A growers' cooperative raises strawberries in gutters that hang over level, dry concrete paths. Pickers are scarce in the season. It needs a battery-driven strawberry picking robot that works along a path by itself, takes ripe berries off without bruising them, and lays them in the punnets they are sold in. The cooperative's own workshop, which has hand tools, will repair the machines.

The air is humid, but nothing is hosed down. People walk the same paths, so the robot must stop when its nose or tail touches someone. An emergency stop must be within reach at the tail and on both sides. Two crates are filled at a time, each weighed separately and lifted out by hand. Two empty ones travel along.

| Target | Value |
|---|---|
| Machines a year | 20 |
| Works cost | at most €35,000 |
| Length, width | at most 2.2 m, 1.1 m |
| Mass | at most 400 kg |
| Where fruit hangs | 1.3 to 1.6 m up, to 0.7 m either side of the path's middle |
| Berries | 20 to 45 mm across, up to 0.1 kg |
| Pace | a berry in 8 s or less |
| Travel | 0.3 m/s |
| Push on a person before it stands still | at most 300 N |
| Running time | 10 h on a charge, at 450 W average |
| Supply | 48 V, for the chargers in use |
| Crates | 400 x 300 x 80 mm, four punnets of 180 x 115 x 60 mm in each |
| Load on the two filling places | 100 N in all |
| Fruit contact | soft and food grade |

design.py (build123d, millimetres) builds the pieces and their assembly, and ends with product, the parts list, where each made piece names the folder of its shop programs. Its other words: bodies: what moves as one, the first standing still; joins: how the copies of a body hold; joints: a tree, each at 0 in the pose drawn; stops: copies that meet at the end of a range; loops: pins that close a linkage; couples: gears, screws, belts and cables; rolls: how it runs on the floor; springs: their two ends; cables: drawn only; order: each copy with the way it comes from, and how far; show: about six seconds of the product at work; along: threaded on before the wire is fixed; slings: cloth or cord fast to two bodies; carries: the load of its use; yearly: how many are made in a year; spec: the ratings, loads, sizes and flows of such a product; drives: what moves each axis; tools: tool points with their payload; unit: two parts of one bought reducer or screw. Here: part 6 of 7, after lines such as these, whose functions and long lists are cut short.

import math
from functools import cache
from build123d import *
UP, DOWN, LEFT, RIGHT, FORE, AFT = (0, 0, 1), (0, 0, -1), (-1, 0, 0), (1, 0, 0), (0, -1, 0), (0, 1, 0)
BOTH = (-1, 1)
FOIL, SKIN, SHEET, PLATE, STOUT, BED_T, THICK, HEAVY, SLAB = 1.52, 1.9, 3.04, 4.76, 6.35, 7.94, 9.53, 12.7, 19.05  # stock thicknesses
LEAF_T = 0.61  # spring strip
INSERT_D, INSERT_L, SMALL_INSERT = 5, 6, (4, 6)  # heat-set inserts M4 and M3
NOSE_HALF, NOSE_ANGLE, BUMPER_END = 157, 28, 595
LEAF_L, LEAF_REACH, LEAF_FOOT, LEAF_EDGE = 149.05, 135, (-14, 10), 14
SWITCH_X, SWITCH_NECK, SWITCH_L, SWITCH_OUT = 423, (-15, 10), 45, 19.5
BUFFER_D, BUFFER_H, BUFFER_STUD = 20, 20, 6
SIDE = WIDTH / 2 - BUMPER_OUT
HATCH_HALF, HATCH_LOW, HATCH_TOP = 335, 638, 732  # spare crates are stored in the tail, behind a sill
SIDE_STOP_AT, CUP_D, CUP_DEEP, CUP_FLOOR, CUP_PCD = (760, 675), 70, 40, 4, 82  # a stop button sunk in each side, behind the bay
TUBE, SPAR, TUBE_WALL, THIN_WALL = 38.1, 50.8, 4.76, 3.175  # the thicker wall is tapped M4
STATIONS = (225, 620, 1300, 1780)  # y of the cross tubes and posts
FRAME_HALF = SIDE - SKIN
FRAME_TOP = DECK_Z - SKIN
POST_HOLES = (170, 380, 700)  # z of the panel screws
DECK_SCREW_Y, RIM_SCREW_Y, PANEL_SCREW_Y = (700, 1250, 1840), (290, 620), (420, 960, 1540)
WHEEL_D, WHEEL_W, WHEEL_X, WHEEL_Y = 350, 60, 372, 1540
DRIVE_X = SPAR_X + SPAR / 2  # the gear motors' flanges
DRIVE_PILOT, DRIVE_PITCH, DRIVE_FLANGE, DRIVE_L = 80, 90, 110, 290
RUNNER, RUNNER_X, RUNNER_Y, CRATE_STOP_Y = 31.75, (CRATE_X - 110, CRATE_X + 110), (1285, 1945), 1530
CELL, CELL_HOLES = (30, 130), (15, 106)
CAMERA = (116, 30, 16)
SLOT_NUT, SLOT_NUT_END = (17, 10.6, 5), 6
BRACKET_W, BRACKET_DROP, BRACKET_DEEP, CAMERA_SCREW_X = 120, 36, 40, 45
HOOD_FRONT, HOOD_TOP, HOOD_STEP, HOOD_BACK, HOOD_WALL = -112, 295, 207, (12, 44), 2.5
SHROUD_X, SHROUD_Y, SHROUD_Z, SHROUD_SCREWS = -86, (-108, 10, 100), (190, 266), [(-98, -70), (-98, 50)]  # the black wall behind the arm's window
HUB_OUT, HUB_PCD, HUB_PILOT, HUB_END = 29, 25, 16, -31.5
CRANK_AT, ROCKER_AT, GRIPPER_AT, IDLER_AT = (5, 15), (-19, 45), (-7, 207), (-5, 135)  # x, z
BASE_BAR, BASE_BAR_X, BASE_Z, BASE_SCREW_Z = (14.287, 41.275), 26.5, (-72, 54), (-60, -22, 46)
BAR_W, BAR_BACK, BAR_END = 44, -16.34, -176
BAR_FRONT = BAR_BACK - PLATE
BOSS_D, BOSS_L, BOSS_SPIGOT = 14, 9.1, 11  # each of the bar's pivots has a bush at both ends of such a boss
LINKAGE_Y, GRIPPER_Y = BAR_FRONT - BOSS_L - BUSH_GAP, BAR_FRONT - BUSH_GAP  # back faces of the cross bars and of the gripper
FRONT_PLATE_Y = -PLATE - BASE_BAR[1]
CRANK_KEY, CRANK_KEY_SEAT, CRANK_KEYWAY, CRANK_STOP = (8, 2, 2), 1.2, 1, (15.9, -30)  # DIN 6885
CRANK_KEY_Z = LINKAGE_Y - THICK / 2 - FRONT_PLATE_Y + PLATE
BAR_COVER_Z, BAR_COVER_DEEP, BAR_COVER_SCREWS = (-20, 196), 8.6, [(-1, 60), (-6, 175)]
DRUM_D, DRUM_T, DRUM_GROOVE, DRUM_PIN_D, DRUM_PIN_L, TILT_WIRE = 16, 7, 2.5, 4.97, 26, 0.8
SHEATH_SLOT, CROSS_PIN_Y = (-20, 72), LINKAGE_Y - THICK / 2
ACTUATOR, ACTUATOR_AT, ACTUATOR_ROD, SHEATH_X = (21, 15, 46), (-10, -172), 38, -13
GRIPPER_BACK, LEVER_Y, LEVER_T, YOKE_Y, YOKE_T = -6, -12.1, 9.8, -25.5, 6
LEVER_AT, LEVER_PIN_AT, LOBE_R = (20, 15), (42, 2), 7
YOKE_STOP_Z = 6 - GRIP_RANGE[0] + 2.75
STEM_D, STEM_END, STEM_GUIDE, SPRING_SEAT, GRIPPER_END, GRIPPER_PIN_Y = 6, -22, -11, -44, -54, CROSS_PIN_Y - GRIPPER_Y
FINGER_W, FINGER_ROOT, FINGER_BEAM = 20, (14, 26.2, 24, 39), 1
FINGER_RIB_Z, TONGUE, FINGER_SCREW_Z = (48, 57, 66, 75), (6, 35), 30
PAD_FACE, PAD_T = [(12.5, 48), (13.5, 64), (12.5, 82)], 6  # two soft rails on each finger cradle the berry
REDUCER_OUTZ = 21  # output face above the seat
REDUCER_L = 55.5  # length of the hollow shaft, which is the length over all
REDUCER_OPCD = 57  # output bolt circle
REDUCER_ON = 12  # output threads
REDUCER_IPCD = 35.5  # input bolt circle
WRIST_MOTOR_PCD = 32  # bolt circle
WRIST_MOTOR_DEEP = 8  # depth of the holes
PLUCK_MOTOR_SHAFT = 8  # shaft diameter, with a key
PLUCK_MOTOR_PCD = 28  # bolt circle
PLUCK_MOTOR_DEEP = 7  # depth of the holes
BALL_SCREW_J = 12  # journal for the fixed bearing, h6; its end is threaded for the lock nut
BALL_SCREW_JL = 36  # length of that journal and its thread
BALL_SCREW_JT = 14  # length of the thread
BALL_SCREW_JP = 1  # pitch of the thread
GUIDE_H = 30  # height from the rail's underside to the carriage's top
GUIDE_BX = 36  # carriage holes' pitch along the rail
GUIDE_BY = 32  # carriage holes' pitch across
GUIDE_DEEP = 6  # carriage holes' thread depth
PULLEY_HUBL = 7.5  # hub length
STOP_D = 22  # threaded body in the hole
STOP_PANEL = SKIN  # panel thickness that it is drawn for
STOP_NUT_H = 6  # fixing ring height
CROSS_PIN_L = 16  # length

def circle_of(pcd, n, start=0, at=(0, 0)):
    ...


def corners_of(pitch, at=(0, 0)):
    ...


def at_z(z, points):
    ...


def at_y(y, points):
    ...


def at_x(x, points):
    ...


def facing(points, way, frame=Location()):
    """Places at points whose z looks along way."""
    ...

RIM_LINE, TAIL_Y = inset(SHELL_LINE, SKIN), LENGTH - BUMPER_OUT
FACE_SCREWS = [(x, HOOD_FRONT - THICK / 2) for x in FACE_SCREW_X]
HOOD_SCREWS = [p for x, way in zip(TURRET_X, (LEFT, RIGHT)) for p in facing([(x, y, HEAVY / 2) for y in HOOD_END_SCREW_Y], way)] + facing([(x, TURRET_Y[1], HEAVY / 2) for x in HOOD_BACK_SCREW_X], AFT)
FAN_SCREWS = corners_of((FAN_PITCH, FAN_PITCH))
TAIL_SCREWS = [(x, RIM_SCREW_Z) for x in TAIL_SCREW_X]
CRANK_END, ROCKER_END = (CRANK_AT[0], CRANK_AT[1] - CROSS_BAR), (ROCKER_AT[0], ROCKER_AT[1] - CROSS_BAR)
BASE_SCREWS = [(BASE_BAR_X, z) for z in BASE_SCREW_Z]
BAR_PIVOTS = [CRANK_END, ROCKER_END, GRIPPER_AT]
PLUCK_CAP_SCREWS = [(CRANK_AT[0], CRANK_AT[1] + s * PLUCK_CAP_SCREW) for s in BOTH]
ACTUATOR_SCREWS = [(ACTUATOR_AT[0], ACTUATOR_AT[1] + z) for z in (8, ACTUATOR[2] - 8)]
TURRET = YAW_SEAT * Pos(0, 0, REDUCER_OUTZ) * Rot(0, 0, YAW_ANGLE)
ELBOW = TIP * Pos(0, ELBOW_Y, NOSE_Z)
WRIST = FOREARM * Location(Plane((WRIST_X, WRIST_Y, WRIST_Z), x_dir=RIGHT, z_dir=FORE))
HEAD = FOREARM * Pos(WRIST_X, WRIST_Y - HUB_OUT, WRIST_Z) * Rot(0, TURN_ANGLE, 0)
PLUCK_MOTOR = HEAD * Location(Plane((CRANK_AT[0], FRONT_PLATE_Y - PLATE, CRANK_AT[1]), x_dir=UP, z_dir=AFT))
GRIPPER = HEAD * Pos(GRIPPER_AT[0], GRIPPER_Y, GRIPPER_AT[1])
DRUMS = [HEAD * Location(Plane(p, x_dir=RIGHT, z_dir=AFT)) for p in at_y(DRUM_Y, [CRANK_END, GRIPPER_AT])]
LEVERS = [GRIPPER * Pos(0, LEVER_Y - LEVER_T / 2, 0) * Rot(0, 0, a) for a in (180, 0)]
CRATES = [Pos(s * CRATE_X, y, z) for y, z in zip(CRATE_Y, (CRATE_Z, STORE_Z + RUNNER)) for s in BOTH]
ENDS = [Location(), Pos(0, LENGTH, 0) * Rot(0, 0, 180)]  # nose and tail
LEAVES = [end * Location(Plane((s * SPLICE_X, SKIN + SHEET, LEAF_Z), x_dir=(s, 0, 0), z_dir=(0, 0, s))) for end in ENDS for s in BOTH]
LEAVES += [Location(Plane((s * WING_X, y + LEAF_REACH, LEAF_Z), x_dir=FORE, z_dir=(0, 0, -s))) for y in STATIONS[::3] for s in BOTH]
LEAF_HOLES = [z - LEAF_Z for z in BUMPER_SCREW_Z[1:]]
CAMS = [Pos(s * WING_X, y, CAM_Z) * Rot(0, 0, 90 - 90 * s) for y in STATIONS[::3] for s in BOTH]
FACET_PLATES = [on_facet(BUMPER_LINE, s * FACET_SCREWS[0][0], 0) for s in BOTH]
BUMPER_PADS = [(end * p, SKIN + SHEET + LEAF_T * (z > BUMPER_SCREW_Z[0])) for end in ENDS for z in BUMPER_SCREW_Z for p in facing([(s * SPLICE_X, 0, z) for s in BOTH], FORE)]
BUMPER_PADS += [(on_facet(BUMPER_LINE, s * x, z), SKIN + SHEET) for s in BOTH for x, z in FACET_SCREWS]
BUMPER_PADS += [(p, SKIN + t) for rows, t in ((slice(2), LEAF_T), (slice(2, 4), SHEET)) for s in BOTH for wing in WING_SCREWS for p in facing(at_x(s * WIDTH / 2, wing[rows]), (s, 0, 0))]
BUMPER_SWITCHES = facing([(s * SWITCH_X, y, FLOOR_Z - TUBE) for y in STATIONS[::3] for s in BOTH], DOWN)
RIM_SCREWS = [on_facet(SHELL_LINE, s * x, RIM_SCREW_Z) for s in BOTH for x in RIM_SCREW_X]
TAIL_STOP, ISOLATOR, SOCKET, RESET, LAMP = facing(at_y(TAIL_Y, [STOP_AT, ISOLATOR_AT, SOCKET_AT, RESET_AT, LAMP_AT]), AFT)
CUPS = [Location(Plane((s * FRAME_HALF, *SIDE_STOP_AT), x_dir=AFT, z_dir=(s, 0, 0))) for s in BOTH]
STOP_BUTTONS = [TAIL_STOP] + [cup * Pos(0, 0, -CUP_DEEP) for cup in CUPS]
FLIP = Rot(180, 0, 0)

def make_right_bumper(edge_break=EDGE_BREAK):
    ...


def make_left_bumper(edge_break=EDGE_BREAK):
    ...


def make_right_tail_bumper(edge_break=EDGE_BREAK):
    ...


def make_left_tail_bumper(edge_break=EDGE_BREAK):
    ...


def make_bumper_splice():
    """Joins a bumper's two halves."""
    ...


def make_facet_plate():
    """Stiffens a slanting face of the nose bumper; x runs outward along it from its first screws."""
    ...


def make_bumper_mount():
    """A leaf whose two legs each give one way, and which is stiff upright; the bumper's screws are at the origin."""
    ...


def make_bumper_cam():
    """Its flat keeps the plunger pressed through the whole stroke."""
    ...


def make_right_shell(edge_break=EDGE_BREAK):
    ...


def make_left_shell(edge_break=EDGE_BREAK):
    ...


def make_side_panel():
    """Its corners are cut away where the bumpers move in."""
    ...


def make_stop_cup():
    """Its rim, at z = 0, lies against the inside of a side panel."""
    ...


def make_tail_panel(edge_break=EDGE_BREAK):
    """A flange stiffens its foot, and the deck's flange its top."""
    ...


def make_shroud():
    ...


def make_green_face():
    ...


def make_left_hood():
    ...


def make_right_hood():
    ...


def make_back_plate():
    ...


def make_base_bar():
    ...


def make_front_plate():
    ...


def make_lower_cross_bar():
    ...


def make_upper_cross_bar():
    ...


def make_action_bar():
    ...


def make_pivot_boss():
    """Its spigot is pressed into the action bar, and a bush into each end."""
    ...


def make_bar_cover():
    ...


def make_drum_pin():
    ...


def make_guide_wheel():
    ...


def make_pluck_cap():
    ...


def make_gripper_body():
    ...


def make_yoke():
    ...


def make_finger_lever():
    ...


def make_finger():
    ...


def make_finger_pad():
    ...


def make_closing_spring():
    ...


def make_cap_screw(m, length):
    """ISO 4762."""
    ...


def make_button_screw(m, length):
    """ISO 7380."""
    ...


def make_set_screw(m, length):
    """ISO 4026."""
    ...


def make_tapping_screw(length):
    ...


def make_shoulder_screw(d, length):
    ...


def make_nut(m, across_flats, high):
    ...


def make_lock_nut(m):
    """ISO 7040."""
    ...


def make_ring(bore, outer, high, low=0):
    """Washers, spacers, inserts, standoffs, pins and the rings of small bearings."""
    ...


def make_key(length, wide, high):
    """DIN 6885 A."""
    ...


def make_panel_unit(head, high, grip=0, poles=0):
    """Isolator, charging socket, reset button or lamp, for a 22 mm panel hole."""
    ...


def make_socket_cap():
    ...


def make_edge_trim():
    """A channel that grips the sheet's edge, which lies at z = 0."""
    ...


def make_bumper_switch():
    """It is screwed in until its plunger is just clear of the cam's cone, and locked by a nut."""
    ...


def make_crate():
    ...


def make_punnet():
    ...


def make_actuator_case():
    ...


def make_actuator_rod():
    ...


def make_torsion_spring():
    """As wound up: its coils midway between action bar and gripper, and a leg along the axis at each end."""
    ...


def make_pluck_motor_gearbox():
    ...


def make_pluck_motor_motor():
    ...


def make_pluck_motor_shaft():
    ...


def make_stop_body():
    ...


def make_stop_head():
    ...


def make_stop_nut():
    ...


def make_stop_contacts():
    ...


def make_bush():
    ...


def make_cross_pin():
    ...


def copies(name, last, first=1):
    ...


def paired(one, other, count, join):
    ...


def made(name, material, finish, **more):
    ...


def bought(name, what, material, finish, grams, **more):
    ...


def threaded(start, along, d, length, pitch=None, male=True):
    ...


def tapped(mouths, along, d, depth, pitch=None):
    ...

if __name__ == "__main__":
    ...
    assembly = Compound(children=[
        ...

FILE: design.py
        *[place * make_cap_screw(4, 16) for place in facing(at_z(HUB_OUT + THICK, circle_of(HUB_PCD, 4, 45)), UP, ELBOW)],  # Elbow hub screw
        *[place * make_button_screw(4, 12) for place in facing(at_y(0, BASE_SCREWS), AFT, HEAD) + facing(at_y(FRONT_PLATE_Y - PLATE, BASE_SCREWS), FORE, HEAD)],  # Base screw
        HEAD * make_back_plate(),  # Back plate-1
        HEAD * Pos(BASE_BAR_X, -PLATE, 0) * make_base_bar(),  # Base bar-1
        *[place * make_button_screw(4, 12) for place in facing(at_z(HUB_OUT + PLATE, circle_of(HUB_PCD, 4, 45)), UP, WRIST)],  # Wrist hub screw
        HEAD * Pos(0, FRONT_PLATE_Y, 0) * make_front_plate(),  # Front plate-1
        *[place * make_bush() for place in facing([(ROCKER_AT[0], FRONT_PLATE_Y, ROCKER_AT[1])], AFT, HEAD) + facing(at_y(BAR_FRONT - BOSS_L, BAR_PIVOTS), FORE, HEAD) + facing(at_y(BAR_BACK, BAR_PIVOTS), AFT, HEAD)],  # Bush
        PLUCK_MOTOR * make_pluck_motor_gearbox(),  # Pluck gearbox-1
        PLUCK_MOTOR * make_pluck_motor_motor(),  # Pluck motor-1
        PLUCK_MOTOR * make_pluck_motor_shaft(),  # Pluck motor shaft-1
        *[place * make_cap_screw(3, 10) for place in facing(at_z(PLATE, circle_of(PLUCK_MOTOR_PCD, 4, 45)), UP, PLUCK_MOTOR)],  # Pluck motor screw
        PLUCK_MOTOR * make_pluck_cap(),  # Pluck cap-1
        *[place * make_tapping_screw(13) for place in facing(at_y(FRONT_PLATE_Y, PLUCK_CAP_SCREWS), AFT, HEAD)],  # Pluck cap screw
        HEAD * Pos(CRANK_AT[0], LINKAGE_Y, CRANK_AT[1]) * make_lower_cross_bar(),  # Lower cross bar-1
        PLUCK_MOTOR * Location(Plane((PLUCK_MOTOR_SHAFT / 2 - CRANK_KEY_SEAT, 0, CRANK_KEY_Z), x_dir=UP, z_dir=RIGHT)) * make_key(*CRANK_KEY),  # Crank key-1
        *[place * make_set_screw(4, 5) for place in facing([(PLUCK_MOTOR_SHAFT / 2 - CRANK_KEY_SEAT + CRANK_KEY[2] + 5, 0, CRANK_KEY_Z)], RIGHT, PLUCK_MOTOR)],  # Crank set screw
        *[place * make_ring(5.1, 8, 4) for place in facing([(ROCKER_AT[0], LINKAGE_Y - THICK, ROCKER_AT[1])], FORE, HEAD)],  # Rocker spacer
        HEAD * Pos(ROCKER_AT[0], LINKAGE_Y, ROCKER_AT[1]) * make_upper_cross_bar(),  # Upper cross bar-1
        *[place * make_shoulder_screw(5, 10) for place in facing([(ROCKER_AT[0], LINKAGE_Y - THICK, ROCKER_AT[1])], FORE, HEAD)],  # Rocker root screw
        HEAD * Pos(0, BAR_BACK, 0) * make_action_bar(),  # Action bar-1
        *[place * make_pivot_boss() for place in facing(at_y(BAR_FRONT, BAR_PIVOTS), FORE, HEAD)],  # Pivot boss
        *[place * make_guide_wheel() for place in facing([(IDLER_AT[0], BAR_BACK + 0.1, IDLER_AT[1])], AFT, HEAD)],  # Guide wheel
        *[place * make_shoulder_screw(5, 6) for place in facing(at_y(BAR_BACK, [IDLER_AT]), AFT, HEAD)],  # Guide wheel screw
        *[place * make_nut(4, 7, 3.2) for place in facing(at_y(BAR_FRONT, [IDLER_AT]), FORE, HEAD)],  # Guide wheel nut
        HEAD * Pos(ACTUATOR_AT[0], BAR_BACK, ACTUATOR_AT[1]) * make_actuator_case(),  # Actuator case-1
        HEAD * Pos(ACTUATOR_AT[0], BAR_BACK + 9, ACTUATOR_AT[1] + ACTUATOR[2]) * make_actuator_rod(),  # Actuator rod-1
        *[place * make_button_screw(3, 8) for place in facing(at_y(BAR_FRONT, ACTUATOR_SCREWS), FORE, HEAD)],  # Actuator screw
        HEAD * Pos(0, BAR_BACK, 0) * make_bar_cover(),  # Bar cover-1
        *[place * make_tapping_screw(13) for place in facing(at_y(BAR_FRONT, BAR_COVER_SCREWS), FORE, HEAD)],  # Bar cover screw
        GRIPPER * Location(Plane((0, 0, 0), x_dir=DOWN, z_dir=FORE)) * make_torsion_spring(),  # Torsion spring-1
        GRIPPER * make_gripper_body(),  # Gripper body-1
        *[place * make_ring(3, *SMALL_INSERT, -SMALL_INSERT[1]) for place in facing([(s * LEVER_AT[0], GRIPPER_BACK - 6, LEVER_AT[1]) for s in BOTH], FORE, GRIPPER)],  # Gripper insert
        GRIPPER * Pos(0, YOKE_Y, SPRING_SEAT) * make_closing_spring(),  # Closing spring-1
        GRIPPER * Pos(0, YOKE_Y, 0) * make_yoke(),  # Yoke-1
        *[place * make_finger_lever() for place in LEVERS],  # Finger lever
        *[place * make_finger() for place in LEVERS],  # Finger
        *[lever * Pos(0, s * (FINGER_W - PAD_T) / 2, 0) * make_finger_pad() for lever in LEVERS for s in BOTH],  # Finger pad
        *[p * make_tapping_screw(9.5) for lever in LEVERS for p in facing([(FINGER_ROOT[1], 0, FINGER_SCREW_Z)], RIGHT, lever)],  # Finger screw
        *[place * make_shoulder_screw(4, 10) for place in facing([(s * LEVER_AT[0], GRIPPER_BACK - 6, LEVER_AT[1]) for s in BOTH], FORE, GRIPPER)],  # Lever screw
        *[place * make_ring(0, 3, 16) for place in facing([(s * LEVER_PIN_AT[0], LEVER_Y, LEVER_PIN_AT[1]) for s in BOTH], FORE, GRIPPER)],  # Lever pin
        *[place * make_tapping_screw(9.5) for place in facing([(0, YOKE_Y + 3.5, YOKE_STOP_Z)], FORE, GRIPPER)],  # Yoke stop screw
        *[place * make_drum_pin() for place in DRUMS],  # Drum pin
        *[place * make_cross_pin() for place in facing([(CRANK_END[0] - CROSS_PIN_L / 2, CROSS_PIN_Y, CRANK_END[1])], LEFT, HEAD) + facing([(CROSS_PIN_L / 2, GRIPPER_PIN_Y, 0)], RIGHT, GRIPPER)],  # Cross pin
        *[drum * Pos(0, 0, DRUM_GROOVE + 4.4) * make_set_screw(3, 4) for drum in DRUMS],  # Wire screw
        *[place * make_shoulder_screw(5, 16) for place in facing(at_y(LINKAGE_Y, [ROCKER_END]), AFT, HEAD)],  # Rocker end screw
        TURRET * make_shroud(),  # Shroud-1
        *[place * make_button_screw(4, 8) for place in facing(at_z(HEAVY + FOIL, SHROUD_SCREWS), UP, TURRET)],  # Shroud screw
        TURRET * make_left_hood(),  # Left hood-1
        TURRET * make_right_hood(),  # Right hood-1
        *[TURRET * p * make_button_screw(4, 10) for p in HOOD_SCREWS],  # Hood screw
        TURRET * Pos(0, HOOD_FRONT, 0) * make_green_face(),  # Green face-1
        *[place * make_cap_screw(4, 20) for place in facing(at_z(0, FACE_SCREWS), DOWN, TURRET)],  # Face screw
        *[place * make_side_panel() for place in [Pos(-SIDE, 0, 0), Pos(FRAME_HALF, 0, 0)]],  # Side panel
        *[place * make_stop_cup() for place in CUPS],  # Stop cup
        *[p * make_tapping_screw(9.5) for cup in CUPS for p in facing(at_z(SKIN, circle_of(CUP_PCD, 4, 45)), UP, cup)],  # Cup screw
        *[p * make_button_screw(4, 8) for s in BOTH for p in facing(at_x(s * SIDE, [(y, z) for y in STATIONS[1:3] for z in POST_HOLES] + [(y, FRAME_TOP - TUBE / 2) for y in PANEL_SCREW_Y]), (s, 0, 0))],  # Panel screw
        Location() * make_tail_panel(),  # Tail panel-1

        *[place * make_button_screw(4, 8) for place in facing(at_y(TAIL_Y, TAIL_SCREWS), AFT)],  # Tail screw
        *[Pos(0, TAIL_Y - SKIN / 2, z) * turn * make_edge_trim() for z, turn in ((HATCH_LOW, Location()), (HATCH_TOP, FLIP))],  # Edge trim
        *[place * make_stop_body() for place in STOP_BUTTONS],  # Stop body
        *[place * make_stop_head() for place in STOP_BUTTONS],  # Stop head
        ISOLATOR * make_panel_unit(46, 12, grip=14),  # Isolator-1
        SOCKET * make_panel_unit(34, 16, poles=3),  # Charging socket-1
        SOCKET * make_socket_cap(),  # Socket cap-1
        RESET * make_panel_unit(30, 11),  # Reset button-1
        LAMP * make_panel_unit(30, 20),  # Warning lamp-1
        *[place * Pos(0, 0, STOP_PANEL - t) * make_stop_nut() for place, t in zip(STOP_BUTTONS, (SKIN, CUP_FLOOR, CUP_FLOOR))],  # Stop nut
        *[place * make_stop_nut() for place in [ISOLATOR, SOCKET, RESET, LAMP]],  # Panel ring
        *[place * make_stop_contacts() for place in STOP_BUTTONS],  # Stop contacts
        Location() * make_left_shell(),  # Left shell-1
        Location() * make_right_shell(),  # Right shell-1
        *[place * make_button_screw(4, 8) for place in RIM_SCREWS],  # Shell screw
        *[p * make_button_screw(4, 8) for s in BOTH for p in facing(at_x(s * SIDE, [(y, z) for y in STATIONS[::3] for z in POST_HOLES[1:]]), (s, 0, 0))],  # Corner screw
        *[place * make_bumper_switch() for place in BUMPER_SWITCHES],  # Bumper switch
        *[place * make_nut(12, 18, 6) for place in BUMPER_SWITCHES],  # Switch nut
        *[place * make_bumper_mount() for place in LEAVES],  # Bumper mount
        *[p * make_button_screw(6, 8) for leaf in LEAVES for p in facing([(LEAF_REACH, LEAF_L - LEAF_T, z) for z in LEAF_HOLES], FORE, leaf)],  # Mount screw
        *[end * Pos(0, SKIN, 0) * make_bumper_splice() for end in ENDS],  # Bumper splice
        *[Pos((p * Pos(0, 0, -SKIN - SHEET / 2)).position) * Rot(0, 0, 90 - s * (90 - NOSE_ANGLE)) * make_facet_plate() for p, s in zip(FACET_PLATES, BOTH)],  # Facet plate
        *[place * make_bumper_cam() for place in CAMS],  # Bumper cam
        Location() * make_left_bumper(),  # Left bumper-1
        Location() * make_right_bumper(),  # Right bumper-1
        Location() * make_left_tail_bumper(),  # Left tail bumper-1
        Location() * make_right_tail_bumper(),  # Right tail bumper-1
        *[place * make_button_screw(6, 16) for place, _ in BUMPER_PADS],  # Bumper screw
        *[place * Pos(0, 0, -grip) * FLIP * make_lock_nut(6) for place, grip in BUMPER_PADS],  # Bumper nut
        *[place * make_crate() for place in CRATES],  # Crate
        *[crate * Pos(x, y, 4) * make_punnet() for crate in CRATES[:2] for x, y in corners_of((130, 190))],  # Punnet
    ])

product = {
    "name": "Strawberry picking robot",
    "yearly": 20,
    "pieces": {
        # Frame
        **made("Spar", "mild steel S235", "#2a2d30 paint"),
        **made("Floor tube", "mild steel S235", "#2a2d30 paint"),
        **made("End tube", "mild steel S235", "#2a2d30 paint"),
        **made("Drive plate", "mild steel S235", "#2a2d30 paint"),
        **made("Nose plate", "mild steel S235", "#2a2d30 paint"),
        **made("Tail plate", "mild steel S235", "#2a2d30 paint"),
        **made("Castor bridge", "mild steel S235", "#2a2d30 paint"),
        **made("Post", "mild steel S235", "#2a2d30 paint"),
        **made("Leg", "mild steel S235", "#2a2d30 paint"),
        **made("End post", "mild steel S235", "#2a2d30 paint"),
        **made("Shelf tube", "mild steel S235", "#2a2d30 paint"),
        **made("Top rail", "mild steel S235", "#2a2d30 paint"),
        **made("Mast tube", "mild steel S235", "#2a2d30 paint"),
        **made("Bed tube", "mild steel S235", "#2a2d30 paint"),
        **made("Tail tube", "mild steel S235", "#2a2d30 paint"),
        # Running gear
        **bought("Castor plate", "swivel castor, top plate 140 x 110, 160 x 40 polyurethane, 300 kg", "zinc steel", "zinc steel", 723),
        **bought("Castor fork", "swivel castor, top plate 140 x 110, 160 x 40 polyurethane, 300 kg", "zinc steel", "zinc steel", 912),
        **bought("Castor wheel", "swivel castor, top plate 140 x 110, 160 x 40 polyurethane, 300 kg", "rubber", "grey", 635),
        "Castor bolt": {"bought": "ISO4762 M10x25"},
        "Castor nut": {"bought": "ISO7040 M10"},
        **bought("Wheel motor", "brushless planetary gear motor 48 V 200 W, 180 to 1, 17 rpm, 60 N m, 120 N m brake, encoder", "steel and aluminium", "black paint", 7400, threads=tapped(at_z(0, corners_of((DRIVE_PITCH, DRIVE_PITCH))), DOWN, 8, 20)),
        **bought("Wheel shaft", "brushless planetary gear motor 48 V 200 W, 180 to 1, 17 rpm, 60 N m, 120 N m brake, encoder", "steel C45", "bright steel", 600, threads=tapped([(0, 0, WHEEL_X + WHEEL_W - 9 - DRIVE_X)], DOWN, 8, 24)),
        "Wheel motor screw": {"bought": "ISO4762 M8x25"},
        **bought("Wheel key", "parallel key DIN6885 A 8 x 7 x 40, steel C45", "steel C45", "bright steel", 17),
        **bought("Wheel centre", "drive wheel 350 x 60, solid rubber tyre, bore 25 with keyway", "cast iron", "dark grey paint", 8600),
        **bought("Tyre", "drive wheel 350 x 60, solid rubber tyre, bore 25 with keyway", "rubber", "black rubber", 2700),
        **bought("Wheel washer", "large washer M8, 32 x 3, zinc steel", "zinc steel", "zinc steel", 18),
        "Wheel screw": {"bought": "ISO4762 M8x20"},
        # Battery and control box
        **made("Floor", "aluminium 6061-T6", "aluminium"),
        "Floor screw": {"bought": "ISO7380 M4x12"},
        **bought("Battery", "lithium iron phosphate battery 48 V 100 Ah, with protection circuit, thermistor and 100 A fuse", "cells in a plastic case", "black plastic", 42000),
        **made("Battery strap", "steel DC01", "#2a2d30 paint"),
        "Strap screw": {"bought": "ISO7380 M6x8"},
        **bought("Box mount", "rubber buffer mount 20 x 20 M6, 40 Shore A, stud 6 mm and tapped hole", "rubber", "black rubber", 16, threads=threaded((0, 0, 0), DOWN, 6, BUFFER_STUD) + tapped([(0, 0, BUFFER_H)], DOWN, 6, 8)),
        **bought("Battery stop", "rubber buffer mount 20 x 20 M6, 40 Shore A, stud 6 mm and tapped hole", "rubber", "black rubber", 16, threads=threaded((0, 0, 0), DOWN, 6, BUFFER_STUD) + tapped([(0, 0, BUFFER_H)], DOWN, 6, 8)),
        **made("Control box", "aluminium 5052-H32", "aluminium"),
        **bought("Computer", "fanless computer with graphics processor, 12 V 60 W", "aluminium and plastic", "dark grey plastic", 1500),
        **bought("Wheel drive", "brushless drive, two axes, 48 V 25 A, CAN, with brake outputs", "aluminium and plastic", "dark grey plastic", 600),
        **bought("Servo drive", "servo drive 48 V 10 A, 20 A peak, CAN, with brake output", "aluminium and plastic", "dark grey plastic", 160),
        **bought("Converter", "DC converter 48 V in, output set from 12 to 24 V, 15 A", "aluminium and plastic", "dark grey plastic", 280),
        **bought("Safety relay", "safety relay 24 V, two channels", "aluminium and plastic", "dark grey plastic", 220),
        **bought("Contactor", "DC contactor 48 V 100 A, coil 24 V", "aluminium and plastic", "dark grey plastic", 400),
        **bought("Fuse block", "fuse block 58 V with minus bus, one main and four branch fuses", "aluminium and plastic", "dark grey plastic", 120),
        **bought("Charge relay", "DC relay 58 V 40 A, coil fed by the charger's pilot pole", "aluminium and plastic", "dark grey plastic", 70),
        "Unit screw": {"bought": "ISO7380 M4x8"},
        **bought("Power board spacer", "aluminium round spacer M3 x 6, plain, outside 6", "aluminium 6061-T6", "aluminium", 0.3),
        **made("Power board", "FR4", "green"),
        "Power board screw": {"bought": "ISO4762 M3x12"},
        **bought("Box grommet", "snap bushing for a 20 mm hole, 5 mm panel", "PA6", "black plastic", 1, flexible=True),
        "Box screw": {"bought": "ISO7380 M6x12"},
        **made("Control lid", "aluminium 5052-H32", "aluminium"),
        **bought("Box fan", "filter fan 80 x 80, 24 V, 45 m3/h, IP54", "PBT", "black plastic", 110, threads=tapped(at_z(0, FAN_SCREWS), UP, 4, 8)),
        **bought("Outlet filter", "outlet filter 80 x 80, IP54", "PBT", "black plastic", 30, threads=tapped(at_z(0, FAN_SCREWS), UP, 4, 8)),
        "Fan screw": {"bought": "ISO7380 M4x8"},
        "Lid screw": {"bought": "ISO7380 M4x6"},
        # Crate shelf
        **bought("Cable clip", "nylon P-clip 12 mm, 10 wide, M4, black", "pa6", "black plastic", 0.95, flexible=True),
        "Cable clip screw": {"bought": "ISO7380 M4x8"},
        **made("Shelf", "mild steel S235", "#2a2d30 paint"),
        "Shelf screw": {"bought": "ISO7380 M4x10"},
        **made("Runner", "stainless steel 304", "stainless steel"),
        "Runner screw": {"bought": "ISO7380 M4x8"},
        "Crate stop": {"bought": "ISO4762 M8x12"},
        "Crate stop nut": {"bought": "ISO7040 M8"},
        **made("Cell block", "aluminium 6061-T6", "aluminium"),
        **bought("Load cell", "single point load cell 20 kg, 130 x 30", "aluminium 6061-T6", "aluminium", 200, threads=tapped(at_z(0, corners_of(CELL_HOLES)), UP, 6, RUNNER - PLATE)),
        "Load cell screw": {"bought": "ISO4762 M6x70"},
        **made("Weigh plate", "aluminium 5052-H32", "aluminium"),
        "Weigh plate screw": {"bought": "ISO10642 M6x16"},
        **made("Crate guide", "aluminium 6061-T6", "aluminium"),
        "Crate guide screw": {"bought": "ISO7380 M4x10"},
        # Deck and cameras
        **made("Mast", "aluminium 6061-T6", "aluminium"),
        "Mast washer": {"bought": "ISO7089 M6"},
        "Mast bolt": {"bought": "ISO4762 M6x90"},
        "Mast nut": {"bought": "ISO7040 M6"},
        **made("Rim", "steel DC01", "#d8d7cb paint"),
        "Rim nut": {"bought": "CLINCH M4"},
        **made("Camera foot", "PA12", "black plastic"),
        "Foot insert": {"bought": "INSERT M4x6"},
        "Foot screw": {"bought": "ISO7380 M4x8"},
        "Rim screw": {"bought": "ISO7380 M4x8"},
        **made("Camera post", "aluminium 6061-T6", "aluminium"),
        **bought("Slot nut", "T-slot nut for profile, slot 6, M4, steel", "zinc steel", "zinc steel", 6, threads=tapped([(0, 0, 0.9)], DOWN, 4, SLOT_NUT[2] + 0.9)),
        "Post screw": {"bought": "ISO4762 M4x20"},
        **made("Camera bracket", "aluminium 5052-H32", "aluminium"),
        "Bracket screw": {"bought": "ISO7380 M4x10"},
        **bought("Side camera", "wide-angle colour depth camera, 127 x 80 degrees, USB 3, 116 mm", "aluminium 6061-T6", "dark grey paint", 90, threads=tapped([(s * CAMERA_SCREW_X, CAMERA[1] / 2, 0) for s in BOTH], UP, 3, 6)),
        **bought("Middle camera", "wide-angle colour depth camera, 127 x 80 degrees, USB 3, 116 mm, silver", "aluminium 6061-T6", "aluminium", 90, threads=tapped([(s * CAMERA_SCREW_X, CAMERA[1] / 2, 0) for s in BOTH], UP, 3, 6)),
        "Camera screw": {"bought": "ISO4762 M3x8"},
        **made("Mast clip", "PA12", "black plastic"),
        "Clip screw": {"bought": "ISO4762 M3x16"},
        **made("Deck", "aluminium 5052-H32", "#d8d7cb paint"),
        "Deck nut": {"bought": "CLINCH M4"},
        **bought("Grommet", "snap bushing for a 20 mm hole, 2 mm panel", "PA6", "black plastic", 1, flexible=True),
        "Deck screw": {"bought": "ISO7380 M4x8"},
        **bought("Beacon", "ultra-wideband positioning tag 12 V", "ABS", "black plastic", 45),
        "Beacon screw": {"bought": "ISO7380 M4x10"},
        # Servo motors
        **made("Motor housing", "aluminium 6061-T6", "black anodised"),
        **bought("Stator", "frameless torque motor 50 x 14, bore 26, 48 V, 0.42 N m, Hall sensors", "laminated silicon steel and copper", "copper", 114),
        **made("Motor shaft", "steel C45", "bright steel"),
        **bought("Rotor", "frameless torque motor 50 x 14, bore 26, 48 V, 0.42 N m, Hall sensors", "steel ring with neodymium magnets", "nickel", 49),
        "Bearing 6000 outer ring": {"bought": "BEARING 6000"},
        "Bearing 6000 inner ring": {"bought": "BEARING 6000"},
        "Bearing 608 outer ring": {"bought": "BEARING 608"},
        "Bearing 608 inner ring": {"bought": "BEARING 608"},
        **made("Magnet holder", "aluminium 6061-T6", "aluminium"),
        **bought("Magnet", "encoder magnet 6 x 2.5, N35H, magnetised across its diameter", "neodymium", "nickel", 0.53),
        **made("Motor shield", "steel C45", "blackened steel"),
        "Shield screw": {"bought": "ISO4762 M3x16"},
        **bought("Wave washer", "wave spring washer for bearing 608, 21.6 x 17.8 x 0.3, 30 N", "spring steel", "bright steel", 0.277, flexible=True),
        **bought("Brake key", "parallel key DIN6885 A 2 x 2 x 8, steel C45", "steel C45", "bright steel", 0.24),
        **bought("Brake body", "spring-applied brake 0.5 N m, 24 V, bore 6, 46 x 25", "mild steel S235", "zinc steel", 148),
        **bought("Brake plate", "spring-applied brake 0.5 N m, 24 V, bore 6, 46 x 25", "mild steel S235", "nitrided grey steel", 29),
        **bought("Brake rotor", "spring-applied brake 0.5 N m, 24 V, bore 6, 46 x 25", "steel hub, aluminium disc with linings", "black linings", 13),
        "Brake screw": {"bought": "ISO4762 M3x30"},
        **made("Motor cap", "PA12", "black plastic"),
        **made("Encoder board", "FR4", "green"),
        "Encoder screw": {"bought": "TAPPING 2.9x9.5"},
        "Tie screw": {"bought": "ISO4762 M3x65"},
        **bought("Pulley", "timing pulley HTD 3M, 40 teeth, 9 mm belt, bore 10", "aluminium 6061-T6", "aluminium", 46, threads=tapped([(5, 0, PULLEY_HUBL / 2)], RIGHT, 5, 9) + tapped([(0, 5, PULLEY_HUBL / 2)], AFT, 5, 9)),
        **bought("Pulley set screws", "timing pulley HTD 3M, 40 teeth, 9 mm belt, bore 10", "steel 45H", "black steel", 2, threads=threaded((5, 0, PULLEY_HUBL / 2), RIGHT, 5, 8) + threaded((0, 5, PULLEY_HUBL / 2), AFT, 5, 8)),
        # Slide
        **made("Slide bed", "aluminium 6061-T6", "aluminium"),
        **made("Beam", "aluminium 6061-T6", "aluminium"),
        "Beam screw": {"bought": "ISO10642 M6x16"},
        "Rail dowel": {"bought": "ISO2338 4x10"},
        **bought("Rail", "profile rail and carriage 20, standard, 560 long, 17.8 kN", "bearing steel", "ground steel", 1238),
        "Rail screw": {"bought": "ISO4762 M5x16"},
        **bought("Rail carriage", "profile rail and carriage 20, standard, 560 long, 17.8 kN", "bearing steel", "#b5271f paint", 300, threads=tapped(at_z(GUIDE_H, corners_of((GUIDE_BX, GUIDE_BY))), DOWN, 5, GUIDE_DEEP)),
        **made("Slide stop", "aluminium 6061-T6", "aluminium"),
        "Slide stop screw": {"bought": "ISO4762 M6x60"},
        **bought("Slide buffer", "rubber buffer mount 20 x 20 M6, 40 Shore A, stud 6 mm and tapped hole", "rubber", "black rubber", 16, threads=threaded((0, 0, 0), DOWN, 6, BUFFER_STUD) + tapped([(0, 0, BUFFER_H)], DOWN, 6, 8)),
        **bought("Home switch", "inductive proximity switch 24 V, 40 x 12 x 15, range 4 mm", "PBT", "black plastic", 25),
        "Home switch screw": {"bought": "ISO4762 M3x16"},
        **made("Head plate", "aluminium 6061-T6", "aluminium"),
        **bought("Support housing", "fixed support unit FK12, with two angular contact bearings", "steel C45", "blackened steel", 210),
        **bought("Support sleeve", "fixed support unit FK12, with two angular contact bearings", "bearing steel", "ground steel", 35),
        "Support screw": {"bought": "ISO4762 M4x20"},
        **bought("Ball screw", "ball screw and nut 16 x 16, thread 610 long, 7.1 kN", "bearing steel", "bright steel", 940, threads=threaded((0, 0, -BALL_SCREW_JL), UP, BALL_SCREW_J, BALL_SCREW_JT, BALL_SCREW_JP)),
        **bought("Ball nut", "ball screw and nut 16 x 16, thread 610 long, 7.1 kN", "bearing steel", "grey steel", 228),
        **made("Nut bracket", "aluminium 6061-T6", "aluminium"),
        "Ball nut screw": {"bought": "ISO4762 M4x18"},
        **bought("Screw circlip", "shaft circlip DIN 471 10 x 1, groove 9.6 x 1.1", "spring steel", "blackened spring steel", 0.3, flexible=True),
        "Lock nut": {"bought": "ISO4035 M12x1"},
        **made("Tail block", "aluminium 6061-T6", "aluminium"),
        "Slide motor screw": {"bought": "ISO4762 M4x16"},
        **bought("Slide belt", "timing belt HTD 3M, 9 wide, endless, 240 long, 80 teeth", "rubber", "black rubber", 5, flexible=True),
        **made("Belt guard", "PA12", "black plastic"),
        "Guard screw": {"bought": "ISO4762 M4x35"},
        "End screw": {"bought": "ISO10642 M5x16"},
        "Bed bolt": {"bought": "ISO4762 M8x60"},
        **bought("Bed sleeve", "steel spacer sleeve M8 x 35, plain, outside 16", "zinc steel", "zinc steel", 40),
        "Bed nut": {"bought": "ISO7040 M8"},
        # Carriage and yaw drive
        **made("Carriage block", "aluminium 6061-T6", "aluminium"),
        **bought("Yaw buffer", "polyurethane buffer 24 x 12, 90 Shore A, on a steel bush for M8", "TPU", "black rubber", 9),
        "Yaw buffer screw": {"bought": "ISO7380 M8x25"},
        **made("Slide flag", "steel DC01", "zinc steel"),
        "Flag screw": {"bought": "ISO7380 M3x8"},
        **bought("Reducer housing", "strain wave reducer, hollow unit 25, 80 to 1, 63 N m, bore 29", "alloy steel", "grey steel", 1428),
        **bought("Reducer output", "strain wave reducer, hollow unit 25, 80 to 1, 63 N m, bore 29", "bearing steel", "bright steel", 420, threads=tapped(at_z(REDUCER_OUTZ, circle_of(REDUCER_OPCD, REDUCER_ON)), DOWN, 4, 6)),
        **bought("Reducer input", "strain wave reducer, hollow unit 25, 80 to 1, 63 N m, bore 29", "alloy steel", "bright steel", 200, threads=tapped(at_z(REDUCER_OUTZ + 1 - REDUCER_L, circle_of(REDUCER_IPCD, 6)), UP, 3, 4.5)),
        "Reducer screw": {"bought": "ISO4762 M4x16"},
        **bought("Reducer pulley", "timing pulley HTD 3M, 60 teeth, 9 mm belt, bored and drilled to order", "aluminium 6061-T6", "aluminium", 68),
        "Pulley screw": {"bought": "ISO4762 M3x16"},
        **bought("Reducer belt", "timing belt HTD 3M, 9 wide, endless, 330 long, 110 teeth", "rubber", "black rubber", 6.5, flexible=True),
        **made("Motor plate", "aluminium 6061-T6", "aluminium"),
        "Motor screw": {"bought": "ISO4762 M4x12"},
        "Yaw plate screw": {"bought": "ISO4762 M5x12"},
        **made("Chain bracket", "aluminium 5052-H32", "#141414 paint"),
        "Chain bracket screw": {"bought": "ISO7380 M5x12"},
        "Carriage screw": {"bought": "ISO4762 M5x60"},
        **bought("Energy chain", "one-piece energy chain 50 x 26 with film hinges, radius 80", "TPU", "black plastic", 420),
        "Chain screw": {"bought": "ISO7380 M4x8"},
        **made("Deck hatch", "aluminium 5052-H32", "aluminium"),
        "Hatch screw": {"bought": "ISO7380 M4x10"},
        # Turret and lift drive
        **bought("Link bush", "flanged composite bush 12 x 14 x 7, flange 20", "mild steel strip with sintered bronze and PTFE lining", "tin-plated steel", 3.4),
        **made("Link pin", "stainless steel 304", "stainless steel"),
        "Pin screw": {"bought": "ISO10642 M5x16"},
        **made("Turret plate", "aluminium 6061-T6", "aluminium"),
        **made("Cable tube", "aluminium 6061-T6", "aluminium"),
        **made("Pilot ring", "aluminium 6061-T6", "aluminium"),
        "Turret dowel": {"bought": "ISO2338 5x20"},
        **made("Shoulder lug", "aluminium 6061-T6", "black anodised"),
        **made("Reducer wall", "aluminium 6061-T6", "black anodised"),
        **bought("Motor spacer", "aluminium round spacer M5 x 45, plain, outside 10", "aluminium 6061-T6", "aluminium", 7),
        "Lift plate screw": {"bought": "ISO4762 M5x60"},
        **made("Lift shaft", "aluminium 6061-T6", "black anodised"),
        "Lift shaft screw": {"bought": "ISO4762 M4x12"},
        "Turret screw": {"bought": "ISO4762 M6x25"},
        **made("Yaw target", "mild steel S235", "zinc steel"),
        "Target screw": {"bought": "ISO10642 M4x12"},
        **bought("Yaw lug sleeve", "steel spacer sleeve M8 x 8, plain, outside 16", "zinc steel", "zinc steel", 9),
        "Yaw lug": {"bought": "ISO4762 M8x20"},
        "Lift drive screw": {"bought": "ISO7380 M4x10"},
        "Yaw screw": {"bought": "ISO4762 M4x18"},
        # Main links
        **made("Lower link", "aluminium 5052-H32", "#86b81c paint"),
        **made("Upper link", "aluminium 5052-H32", "#141414 paint"),
        **made("Link hub", "aluminium 6061-T6", "black anodised"),
        "Link screw": {"bought": "ISO4762 M5x90"},
        **made("Cheek", "aluminium 5052-H32", "#141414 paint"),
        **bought("Encoder spacer", "aluminium round spacer M3 x 6, plain, outside 6", "aluminium 6061-T6", "aluminium", 0.3),
        "Link encoder screw": {"bought": "ISO4762 M3x12"},
        "Cheek screw": {"bought": "ISO4762 M5x12"},
        # Elbow and turn-over drives
        **made("Cartridge", "aluminium 6061-T6", "aluminium"),
        **bought("Wrist gearbox", "planetary gear motor 42 mm, 24 V, 60 rpm, 5 N m, keyed shaft 10, encoder, fixed lead", "steel and zinc", "steel", 350, threads=tapped(at_z(0, circle_of(WRIST_MOTOR_PCD, 4, 45)), DOWN, 4, WRIST_MOTOR_DEEP)),
        **bought("Wrist motor", "planetary gear motor 42 mm, 24 V, 60 rpm, 5 N m, keyed shaft 10, encoder, fixed lead", "zinc steel", "grey zinc steel", 355),
        **bought("Wrist motor shaft", "planetary gear motor 42 mm, 24 V, 60 rpm, 5 N m, keyed shaft 10, encoder, fixed lead", "steel C45", "steel", 18),
        "Gearbox screw": {"bought": "ISO7380 M4x10"},
        **made("Wrist hub", "aluminium 6061-T6", "aluminium"),
        **bought("Bearing 6806 outer ring", "thin section bearing 30 x 42 x 7, radial, sealed, 2.9 kN", "bearing steel", "ground steel", 15),
        **bought("Bearing 6806 inner ring", "thin section bearing 30 x 42 x 7, radial, sealed, 2.9 kN", "bearing steel", "ground steel", 10),
        **made("Bearing spacer", "aluminium 6061-T6", "aluminium"),
        **bought("Hub circlip", "shaft circlip DIN 471 30 x 1.5, groove 28.6 x 1.6", "spring steel", "blackened spring steel", 3.2, flexible=True),
        **bought("Hub key", "parallel key DIN6885 A 3 x 3 x 14, steel C45", "steel C45", "bright steel", 0.94),
        **bought("Stop pin", "hardened dowel pin 4 m6 x 20, steel, ISO 8734", "bearing steel", "ground steel", 1.96),
        **made("Motor sleeve", "PA12", "black plastic"),
        "Sleeve screw": {"bought": "ISO7380 M3x6"},
        # Tip block and forearm
        **made("Elbow plate", "aluminium 6061-T6", "black anodised"),
        **made("Tip plate", "aluminium 6061-T6", "#141414 paint"),
        "Tip screw": {"bought": "ISO7380 M5x16"},
        **made("Tip fairing", "PA12", "black plastic"),
        "Fairing screw": {"bought": "TAPPING 2.9x13"},
        "Elbow plate screw": {"bought": "ISO4762 M3x25"},
        **made("Link cover", "aluminium 5052-H32", "#d8d7cb paint"),
        "Standoff": {"bought": "STANDOFF M3x6"},
        **bought("Link grommet", "snap bushing for a 20 mm hole, 1.5 mm panel", "PA6", "black plastic", 1, flexible=True),
        **made("Wrist board", "FR4", "green"),
        "Wrist board screw": {"bought": "ISO4762 M3x6"},
        **made("Board hood", "PA12", "#3a3d3f plastic"),
        "Board hood screw": {"bought": "TAPPING 2.9x9.5"},
        "Cover screw": {"bought": "ISO7380 M3x5"},
        **made("Wrist plate", "aluminium 6061-T6", "black anodised"),
        "Wrist plate screw": {"bought": "ISO4762 M3x16"},
        **made("Forearm", "aluminium 6061-T6", "#141414 paint"),
        "Forearm screw": {"bought": "ISO10642 M4x20"},
        "Elbow hub screw": {"bought": "ISO4762 M4x16"},
        # Plucking element
        "Base screw": {"bought": "ISO7380 M4x12"},
        **made("Back plate", "aluminium 6061-T6", "black anodised"),
        **made("Base bar", "aluminium 6061-T6", "black anodised"),
        "Wrist hub screw": {"bought": "ISO7380 M4x12"},
        **made("Front plate", "aluminium 6061-T6", "black anodised"),
        **bought("Bush", "flanged plain bush 5 x 7 x 5, flange 11, plastic", "filled pa6 with solid lubricant", "dark grey plastic", 0.22),
        **bought("Pluck gearbox", "planetary gear motor 36 mm, 24 V, 110 rpm, 1.5 N m, keyed shaft 8, encoder", "steel and zinc", "steel", 182, threads=tapped(at_z(0, circle_of(PLUCK_MOTOR_PCD, 4, 45)), DOWN, 3, PLUCK_MOTOR_DEEP)),
        **bought("Pluck motor", "planetary gear motor 36 mm, 24 V, 110 rpm, 1.5 N m, keyed shaft 8, encoder", "zinc steel", "grey zinc steel", 227),
        **bought("Pluck motor shaft", "planetary gear motor 36 mm, 24 V, 110 rpm, 1.5 N m, keyed shaft 8, encoder", "steel C45", "steel", 11),
        "Pluck motor screw": {"bought": "ISO4762 M3x10"},
        **made("Pluck cap", "PA12", "black plastic"),
        "Pluck cap screw": {"bought": "TAPPING 2.9x13"},
        **made("Lower cross bar", "aluminium 6061-T6", "black anodised"),
        **bought("Crank key", "parallel key DIN6885 A 2 x 2 x 8, steel C45", "steel C45", "bright steel", 0.24),
        "Crank set screw": {"bought": "ISO4026 M4x5"},
        **bought("Rocker spacer", "aluminium round spacer M5 x 4, plain, outside 8", "aluminium 6061-T6", "aluminium", 0.3),
        **made("Upper cross bar", "aluminium 6061-T6", "black anodised"),
        **bought("Rocker root screw", "shoulder screw 5 x 10, M4, 12.9", "alloy steel 12.9", "blackened steel", 3.6, threads=threaded((0, 0, 0), DOWN, 4, 8)),
        **made("Action bar", "aluminium 6061-T6", "black anodised"),
        **made("Pivot boss", "aluminium 6061-T6", "black anodised"),
        **made("Guide wheel", "acetal (POM)", "black plastic"),
        **bought("Guide wheel screw", "shoulder screw 5 x 6, M4, 12.9", "alloy steel 12.9", "blackened steel", 3.6, threads=threaded((0, 0, 0), DOWN, 4, 8)),
        "Guide wheel nut": {"bought": "ISO4032 M4", "finish": "black steel"},
        **bought("Actuator case", "micro linear actuator 12 V, stroke 10, 30 N, 30 mm/s, with position feedback", "PA6-GF30", "black plastic", 17, threads=tapped([(0, 0, z - ACTUATOR_AT[1]) for _, z in ACTUATOR_SCREWS], AFT, 3, 4.5)),
        **bought("Actuator rod", "micro linear actuator 12 V, stroke 10, 30 N, 30 mm/s, with position feedback", "aluminium 6061-T6", "aluminium", 4),
        "Actuator screw": {"bought": "ISO7380 M3x8"},
        **made("Bar cover", "PA12", "black plastic"),
        "Bar cover screw": {"bought": "TAPPING 2.9x13"},
        **bought("Torsion spring", "torsion spring 1.2 x 34, stainless, wound up 180 degrees to 4.5 turns and 0.15 N m", "stainless steel 304", "blackened steel", 4, flexible=True),
        **made("Gripper body", "PA12", "black plastic"),
        "Gripper insert": {"bought": "INSERT M3x6"},
        **made("Closing spring", "stainless steel 304", "stainless steel"),
        **made("Yoke", "PA12", "black plastic"),
        **made("Finger lever", "PA12", "black plastic"),
        **made("Finger", "PA12", "white plastic"),
        **made("Finger pad", "foam", "white rubber"),  # closed-cell silicone sponge, food grade
        "Finger screw": {"bought": "TAPPING 2.9x9.5"},
        **bought("Lever screw", "shoulder screw 4 x 10, M3, 12.9", "alloy steel 12.9", "blackened steel", 2.1, threads=threaded((0, 0, 0), DOWN, 3, 7)),
        "Lever pin": {"bought": "ISO2338 3x16"},
        "Yoke stop screw": {"bought": "TAPPING 2.9x9.5"},
        **made("Drum pin", "stainless steel 304", "stainless steel"),
        **bought("Cross pin", "slotted spring pin ISO 8752 2 x 16, heavy duty, 2.82 kN", "spring steel", "oiled spring steel", 0.236, flexible=True),
        "Wire screw": {"bought": "ISO4026 M3x4"},
        **bought("Rocker end screw", "shoulder screw 5 x 16, M4, 12.9", "alloy steel 12.9", "blackened steel", 5, threads=threaded((0, 0, 0), DOWN, 4, 8)),
        # Covers and crates
        **made("Shroud", "aluminium 5052-H32", "#141414 paint"),
        "Shroud screw": {"bought": "ISO7380 M4x8"},
        **made("Left hood", "PETG", "#cfd0c8 plastic"),
        **made("Right hood", "PETG", "#cfd0c8 plastic"),
        "Hood screw": {"bought": "ISO7380 M4x10"},
        **made("Green face", "aluminium 6061-T6", "#86b81c paint"),
        "Face screw": {"bought": "ISO4762 M4x20"},
        **made("Side panel", "aluminium 5052-H32", "#d8d7cb paint"),
        **made("Stop cup", "PA12", "yellow plastic"),
        "Cup screw": {"bought": "TAPPING 2.9x9.5"},
        "Panel screw": {"bought": "ISO7380 M4x8"},
        **made("Tail panel", "steel DC01", "#d8d7cb paint"),
        "Tail screw": {"bought": "ISO7380 M4x8"},
        **bought("Edge trim", "clip-on edge trim for 2 mm sheet, 5 x 9.5, cut to 660", "rubber", "black rubber", 28, flexible=True),
        **bought("Stop body", "emergency stop button 22 mm, 40 mm head, twist release, 2 NC", "pa6", "black plastic", 14, threads=threaded((0, 0, -0.5), DOWN, STOP_D, 12.5, 1.5)),
        **bought("Stop head", "emergency stop button 22 mm, 40 mm head, twist release, 2 NC", "pa6", "red plastic", 14),
        **bought("Isolator", "battery isolator switch 48 V 100 A, 22 mm hole", "pa6", "red plastic", 110, threads=threaded((0, 0, -0.5), DOWN, STOP_D, 12.5, 1.5)),
        **bought("Charging socket", "charging socket 58 V 30 A, two poles and a pilot, 22 mm hole", "pa6", "black plastic", 45, threads=threaded((0, 0, -0.5), DOWN, STOP_D, 12.5, 1.5)),
        **bought("Socket cap", "rubber cap for a 34 mm socket", "rubber", "black rubber", 6),
        **bought("Reset button", "push button 22 mm, flush, blue, 1 NO", "pa6", "blue plastic", 30, threads=threaded((0, 0, -0.5), DOWN, STOP_D, 12.5, 1.5)),
        **bought("Warning lamp", "flashing lamp with sounder 22 mm, amber, 24 V, 80 dB", "pa6", "orange plastic", 25, threads=threaded((0, 0, -0.5), DOWN, STOP_D, 12.5, 1.5)),
        **bought("Stop nut", "emergency stop button 22 mm, 40 mm head, twist release, 2 NC", "pa6", "grey plastic", 4, threads=tapped([(0, 0, -SKIN)], DOWN, STOP_D, STOP_NUT_H, 1.5)),
        **bought("Panel ring", "fixing ring M22 x 1.5", "pa6", "grey plastic", 4, threads=tapped([(0, 0, -SKIN)], DOWN, STOP_D, STOP_NUT_H, 1.5)),
        **bought("Stop contacts", "emergency stop button 22 mm, 40 mm head, twist release, 2 NC", "pa6", "grey plastic", 28),
        **made("Left shell", "steel DC01", "#d8d7cb paint"),
        **made("Right shell", "steel DC01", "#d8d7cb paint"),
        "Shell screw": {"bought": "ISO7380 M4x8"},
        "Corner screw": {"bought": "ISO7380 M4x8"},
        **bought("Bumper switch", "plunger limit switch M12, 2 NC, opens at 0.8 mm, 8 mm overtravel", "nickel brass", "nickel", 60, threads=threaded((0, 0, SWITCH_NECK[0]), UP, 12, SWITCH_NECK[1] - SWITCH_NECK[0], 1)),
        "Switch nut": {"bought": "ISO4035 M12x1"},
        **made("Bumper mount", "stainless spring steel 301", "stainless steel", flexible=True),
        "Mount screw": {"bought": "ISO7380 M6x8"},
        **made("Bumper splice", "steel DC01", "#24272a paint"),
        **made("Facet plate", "aluminium 5052-H32", "aluminium"),
        **made("Bumper cam", "stainless steel 304", "stainless steel"),
        **made("Left bumper", "steel DC01", "#24272a paint"),
        **made("Right bumper", "steel DC01", "#24272a paint"),
        **made("Left tail bumper", "steel DC01", "#24272a paint"),
        **made("Right tail bumper", "steel DC01", "#24272a paint"),
        "Bumper screw": {"bought": "ISO7380 M6x16", "finish": "black steel"},
        "Bumper nut": {"bought": "ISO7040 M6"},
        **bought("Crate", "fruit crate 400 x 300 x 80", "PP", "#a9834f plastic", 520, prop=True),
        **bought("Punnet", "fruit punnet 180 x 115 x 60", "PET", "clear", 14, prop=True),
    },
    "bodies": {
        "frame": ["Spar-1"],
        "castor fork": ["Castor fork-1"],
        "castor wheel": ["Castor wheel-1"],
        "left wheel": ["Wheel shaft-1", "Wheel key-1", "Wheel centre-1", "Tyre-1", "Wheel washer-1", "Wheel screw-1"],
        "right wheel": ["Wheel shaft-2", "Wheel key-2", "Wheel centre-2", "Tyre-2", "Wheel washer-2", "Wheel screw-2"],
        "turret": ["Servo drive-3", "Motor housing-3", "Stator-3", "Bearing 6000 outer ring-3", "Bearing 608 outer ring-3", "Motor shield-3", "Wave washer-3",
            "Brake body-3", "Brake plate-3", *copies("Brake screw", 9, 7), "Motor cap-3", "Encoder board-3", "Encoder board-4", "Encoder screw-5",
            "Encoder screw-6", *copies("Tie screw", 9, 7), *copies("Shield screw", 9, 7), "Reducer housing-2", "Reducer output-1", *copies("Reducer screw", 24, 13), "Reducer belt-2",
            "Motor plate-2", *copies("Motor screw", 8, 5), "Link bush-1", "Link bush-2", "Turret plate-1", "Cable tube-1", "Shoulder lug-1", "Reducer wall-1",
            *copies("Motor spacer", 4), *copies("Lift plate screw", 4), *copies("Turret screw", 5), "Yaw target-1", *copies("Lift drive screw", 4),
            "Converter-3", "Pilot ring-1", *copies("Turret dowel", 4), *copies("Target screw", 2), "Yaw lug sleeve-1", "Yaw lug-1",
            *copies("Yaw screw", 12), "Cheek-1", "Encoder spacer-1", "Encoder spacer-2", "Link encoder screw-1", "Link encoder screw-2", "Cheek screw-1",
            "Cheek screw-2", "Shroud-1", "Shroud screw-1", "Shroud screw-2", "Left hood-1", "Right hood-1", *copies("Hood screw", 8), "Green face-1",
            *copies("Face screw", 3)],
        "carriage": ["Motor housing-2", "Stator-2", "Bearing 6000 outer ring-2", "Bearing 608 outer ring-2", "Motor shield-2", "Wave washer-2", "Brake body-2",
            "Brake plate-2", *copies("Brake screw", 6, 4), "Motor cap-2", "Encoder board-2", "Encoder screw-3", "Encoder screw-4", *copies("Tie screw", 6, 4),
            *copies("Shield screw", 6, 4), "Slide flag-1", "Flag screw-1", "Flag screw-2", *copies("Yaw buffer", 2), *copies("Yaw buffer screw", 2),
            *copies("Rail carriage", 4), "Home switch-2", "Home switch screw-3", "Home switch screw-4", "Ball nut-1", "Nut bracket-1",
            *copies("Ball nut screw", 4), "Carriage block-1", "Reducer housing-1", *copies("Reducer screw", 12), "Reducer belt-1", "Motor plate-1",
            *copies("Motor screw", 4), *copies("Yaw plate screw", 4), "Chain bracket-1", "Chain bracket screw-1", "Chain bracket screw-2",
            *copies("Carriage screw", 18), "Chain screw-3", "Chain screw-4"],
        "slide rotor": ["Motor shaft-1", "Rotor-1", "Bearing 6000 inner ring-1", "Bearing 608 inner ring-1", "Magnet-1", "Brake key-1", "Brake rotor-1", "Pulley-1",
            "Pulley set screws-1", "Magnet holder-1"],
        "yaw rotor": ["Motor shaft-2", "Rotor-2", "Bearing 6000 inner ring-2", "Bearing 608 inner ring-2", "Magnet-2", "Brake key-2", "Brake rotor-2", "Pulley-2",
            "Pulley set screws-2", "Magnet holder-2"],
        "lift rotor": ["Motor shaft-3", "Rotor-3", "Bearing 6000 inner ring-3", "Bearing 608 inner ring-3", "Magnet-3", "Brake key-3", "Brake rotor-3", "Pulley-3",
            "Pulley set screws-3", "Magnet holder-3"],
        "ball screw": ["Bearing 6000 inner ring-4", "Pulley-4", "Pulley set screws-4", "Support sleeve-1", "Ball screw-1", "Screw circlip-1", "Lock nut-1"],
        "upper link": ["Magnet-4", "Reducer output-2", "Link pin-2", "Pin screw-3", "Pin screw-4", "Lift shaft-1", *copies("Lift shaft screw", 12), "Upper link-1",
            "Link hub-1", *copies("Link screw", 6), "Link cover-1", *copies("Standoff", 4), "Link grommet-1", "Wrist board-1", *copies("Wrist board screw", 4),
            "Board hood-1", *copies("Board hood screw", 3), "Cover screw-1", "Cover screw-2"],
        "yaw input": ["Reducer input-1", "Reducer pulley-1", *copies("Pulley screw", 6)],
        "lift input": ["Reducer input-2", "Reducer pulley-2", *copies("Pulley screw", 12, 7)],
        "tip": [*copies("Link bush", 6, 3), "Cartridge-1", "Wrist gearbox-1", "Wrist motor-1", *copies("Gearbox screw", 4), "Bearing 6806 outer ring-1",
            "Bearing 6806 outer ring-2", "Motor sleeve-1", "Sleeve screw-1", "Sleeve screw-2", "Elbow plate-1", "Tip plate-1", "Tip plate-2",
            *copies("Tip screw", 4), "Tip fairing-1", *copies("Fairing screw", 4), *copies("Elbow plate screw", 4), "Bearing spacer-1", "Stop pin-3", "Stop pin-4"],
        "lower link": ["Link pin-1", "Link pin-3", "Pin screw-1", "Pin screw-2", "Pin screw-5", "Pin screw-6", "Lower link-1"],
        "forearm": ["Cartridge-2", "Wrist gearbox-2", "Wrist motor-2", "Wrist motor shaft-1", *copies("Gearbox screw", 8, 5), "Wrist hub-1",
            "Bearing 6806 outer ring-3", "Bearing 6806 outer ring-4", "Bearing 6806 inner ring-1", "Bearing 6806 inner ring-2", "Hub circlip-1",
            "Hub key-1", "Stop pin-1", "Stop pin-5", "Stop pin-6", "Bearing spacer-2", "Motor sleeve-2", "Sleeve screw-3", "Sleeve screw-4", "Wrist plate-1", *copies("Wrist plate screw", 4), "Forearm-1",
            "Forearm screw-1", "Forearm screw-2", *copies("Elbow hub screw", 4)],
        "head": ["Wrist motor shaft-2", "Wrist hub-2", "Bearing 6806 inner ring-3", "Bearing 6806 inner ring-4", "Hub circlip-2", "Hub key-2", "Stop pin-2", "Stop pin-7",
            *copies("Base screw", 6), "Back plate-1", "Base bar-1", *copies("Wrist hub screw", 4), "Front plate-1", "Bush-1", "Pluck gearbox-1", "Pluck motor-1",
            *copies("Pluck motor screw", 4), "Pluck cap-1", "Pluck cap screw-1", "Pluck cap screw-2"],
        "action bar": [*copies("Bush", 7, 2), *copies("Pivot boss", 3), "Action bar-1", "Guide wheel screw-1", "Guide wheel nut-1", "Actuator case-1", "Actuator screw-1", "Actuator screw-2",
            "Bar cover-1", "Bar cover screw-1", "Bar cover screw-2", "Torsion spring-1"],
        "crank": ["Pluck motor shaft-1", "Lower cross bar-1", "Crank key-1", "Crank set screw-1", "Drum pin-1", "Cross pin-1", "Wire screw-1"],
        "rocker": ["Rocker spacer-1", "Upper cross bar-1", "Rocker root screw-1", "Rocker end screw-1"],
        "guide wheel": ["Guide wheel-1"],
        "actuator rod": ["Actuator rod-1"],
        "gripper": ["Gripper body-1", "Gripper insert-1", "Gripper insert-2", "Closing spring-1", "Lever screw-1", "Lever screw-2", "Yoke stop screw-1", "Drum pin-2",
            "Cross pin-2", "Wire screw-2"],
        "yoke": ["Yoke-1"],
        "left finger": ["Finger lever-1", "Finger-1", "Finger screw-1", "Lever pin-1", "Finger pad-1", "Finger pad-2"],
        "right finger": ["Finger lever-2", "Finger-2", "Finger screw-2", "Lever pin-2", "Finger pad-3", "Finger pad-4"],
    },
    # Every metal thread that has no nylon-insert nut is set with thread locker
    "joins": [
        # the frame is one weldment, and its screw holes are drilled in a jig afterwards
        *[[spar, other, "weld"] for spar in copies("Spar", 2) for other in copies("Floor tube", 2) + copies("End tube", 2) + ["Nose plate-1", "Tail plate-1"]],
        *paired("Drive plate", "Spar", 2, "weld"),
        *[["Castor bridge-1", tube, "weld"] for tube in ("End tube-1", "Floor tube-1")],
        *[[f"Post-{2 * side + k + 1}", other, "weld"] for side in (0, 1) for k in (0, 1) for other in (f"Floor tube-{k + 1}", f"Shelf tube-{k + 2}", f"Top rail-{side + 1}")],
        *[[f"Leg-{2 * side + k + 1}", other, "weld"] for side in (0, 1) for k in (0, 1) for other in (f"End tube-{k + 1}", f"Shelf tube-{3 * k + 1}")],
        *[[f"End post-{2 * side + k + 1}", other, "weld"] for side in (0, 1) for k in (0, 1) for other in (f"Shelf tube-{3 * k + 1}", f"Top rail-{side + 1}")],
        *[[rail, tube, "weld"] for rail in copies("Top rail", 2) for tube in ("Mast tube-1", "Bed tube-1", "Bed tube-2", "Tail tube-1")],
        *[[grommet, "Control box-1", "snap"] for grommet in copies("Box grommet", 10)],
        ["Box grommet-11", "Shelf-1", "snap"],
        *[[grommet, "Deck-1", "snap"] for grommet in copies("Grommet", 4)],
        ["Link grommet-1", "Link cover-1", "snap"],
        *[[nut, "Rim-1", "press"] for nut in copies("Rim nut", 6)],
        *[[nut, "Deck-1", "press"] for nut in copies("Deck nut", 6)],
        *[[trim, "Tail panel-1", "clamp"] for trim in copies("Edge trim", 2)],
        ["Socket cap-1", "Charging socket-1", "press"],
        *[[f"Foot insert-{k + 1}", f"Camera foot-{k // 2 + 1}", "press"] for k in range(4)],  # melted in with their knurls
        *[[standoff, "Link cover-1", "press"] for standoff in copies("Standoff", 4)],
        *paired("Stator", "Motor housing", 3, "glue"),
        *paired("Rotor", "Motor shaft", 3, "glue"),
        *paired("Magnet holder", "Motor shaft", 3, "glue"),
        *paired("Magnet", "Magnet holder", 3, "glue"),
        ["Magnet-4", "Lift shaft-1", "glue"],
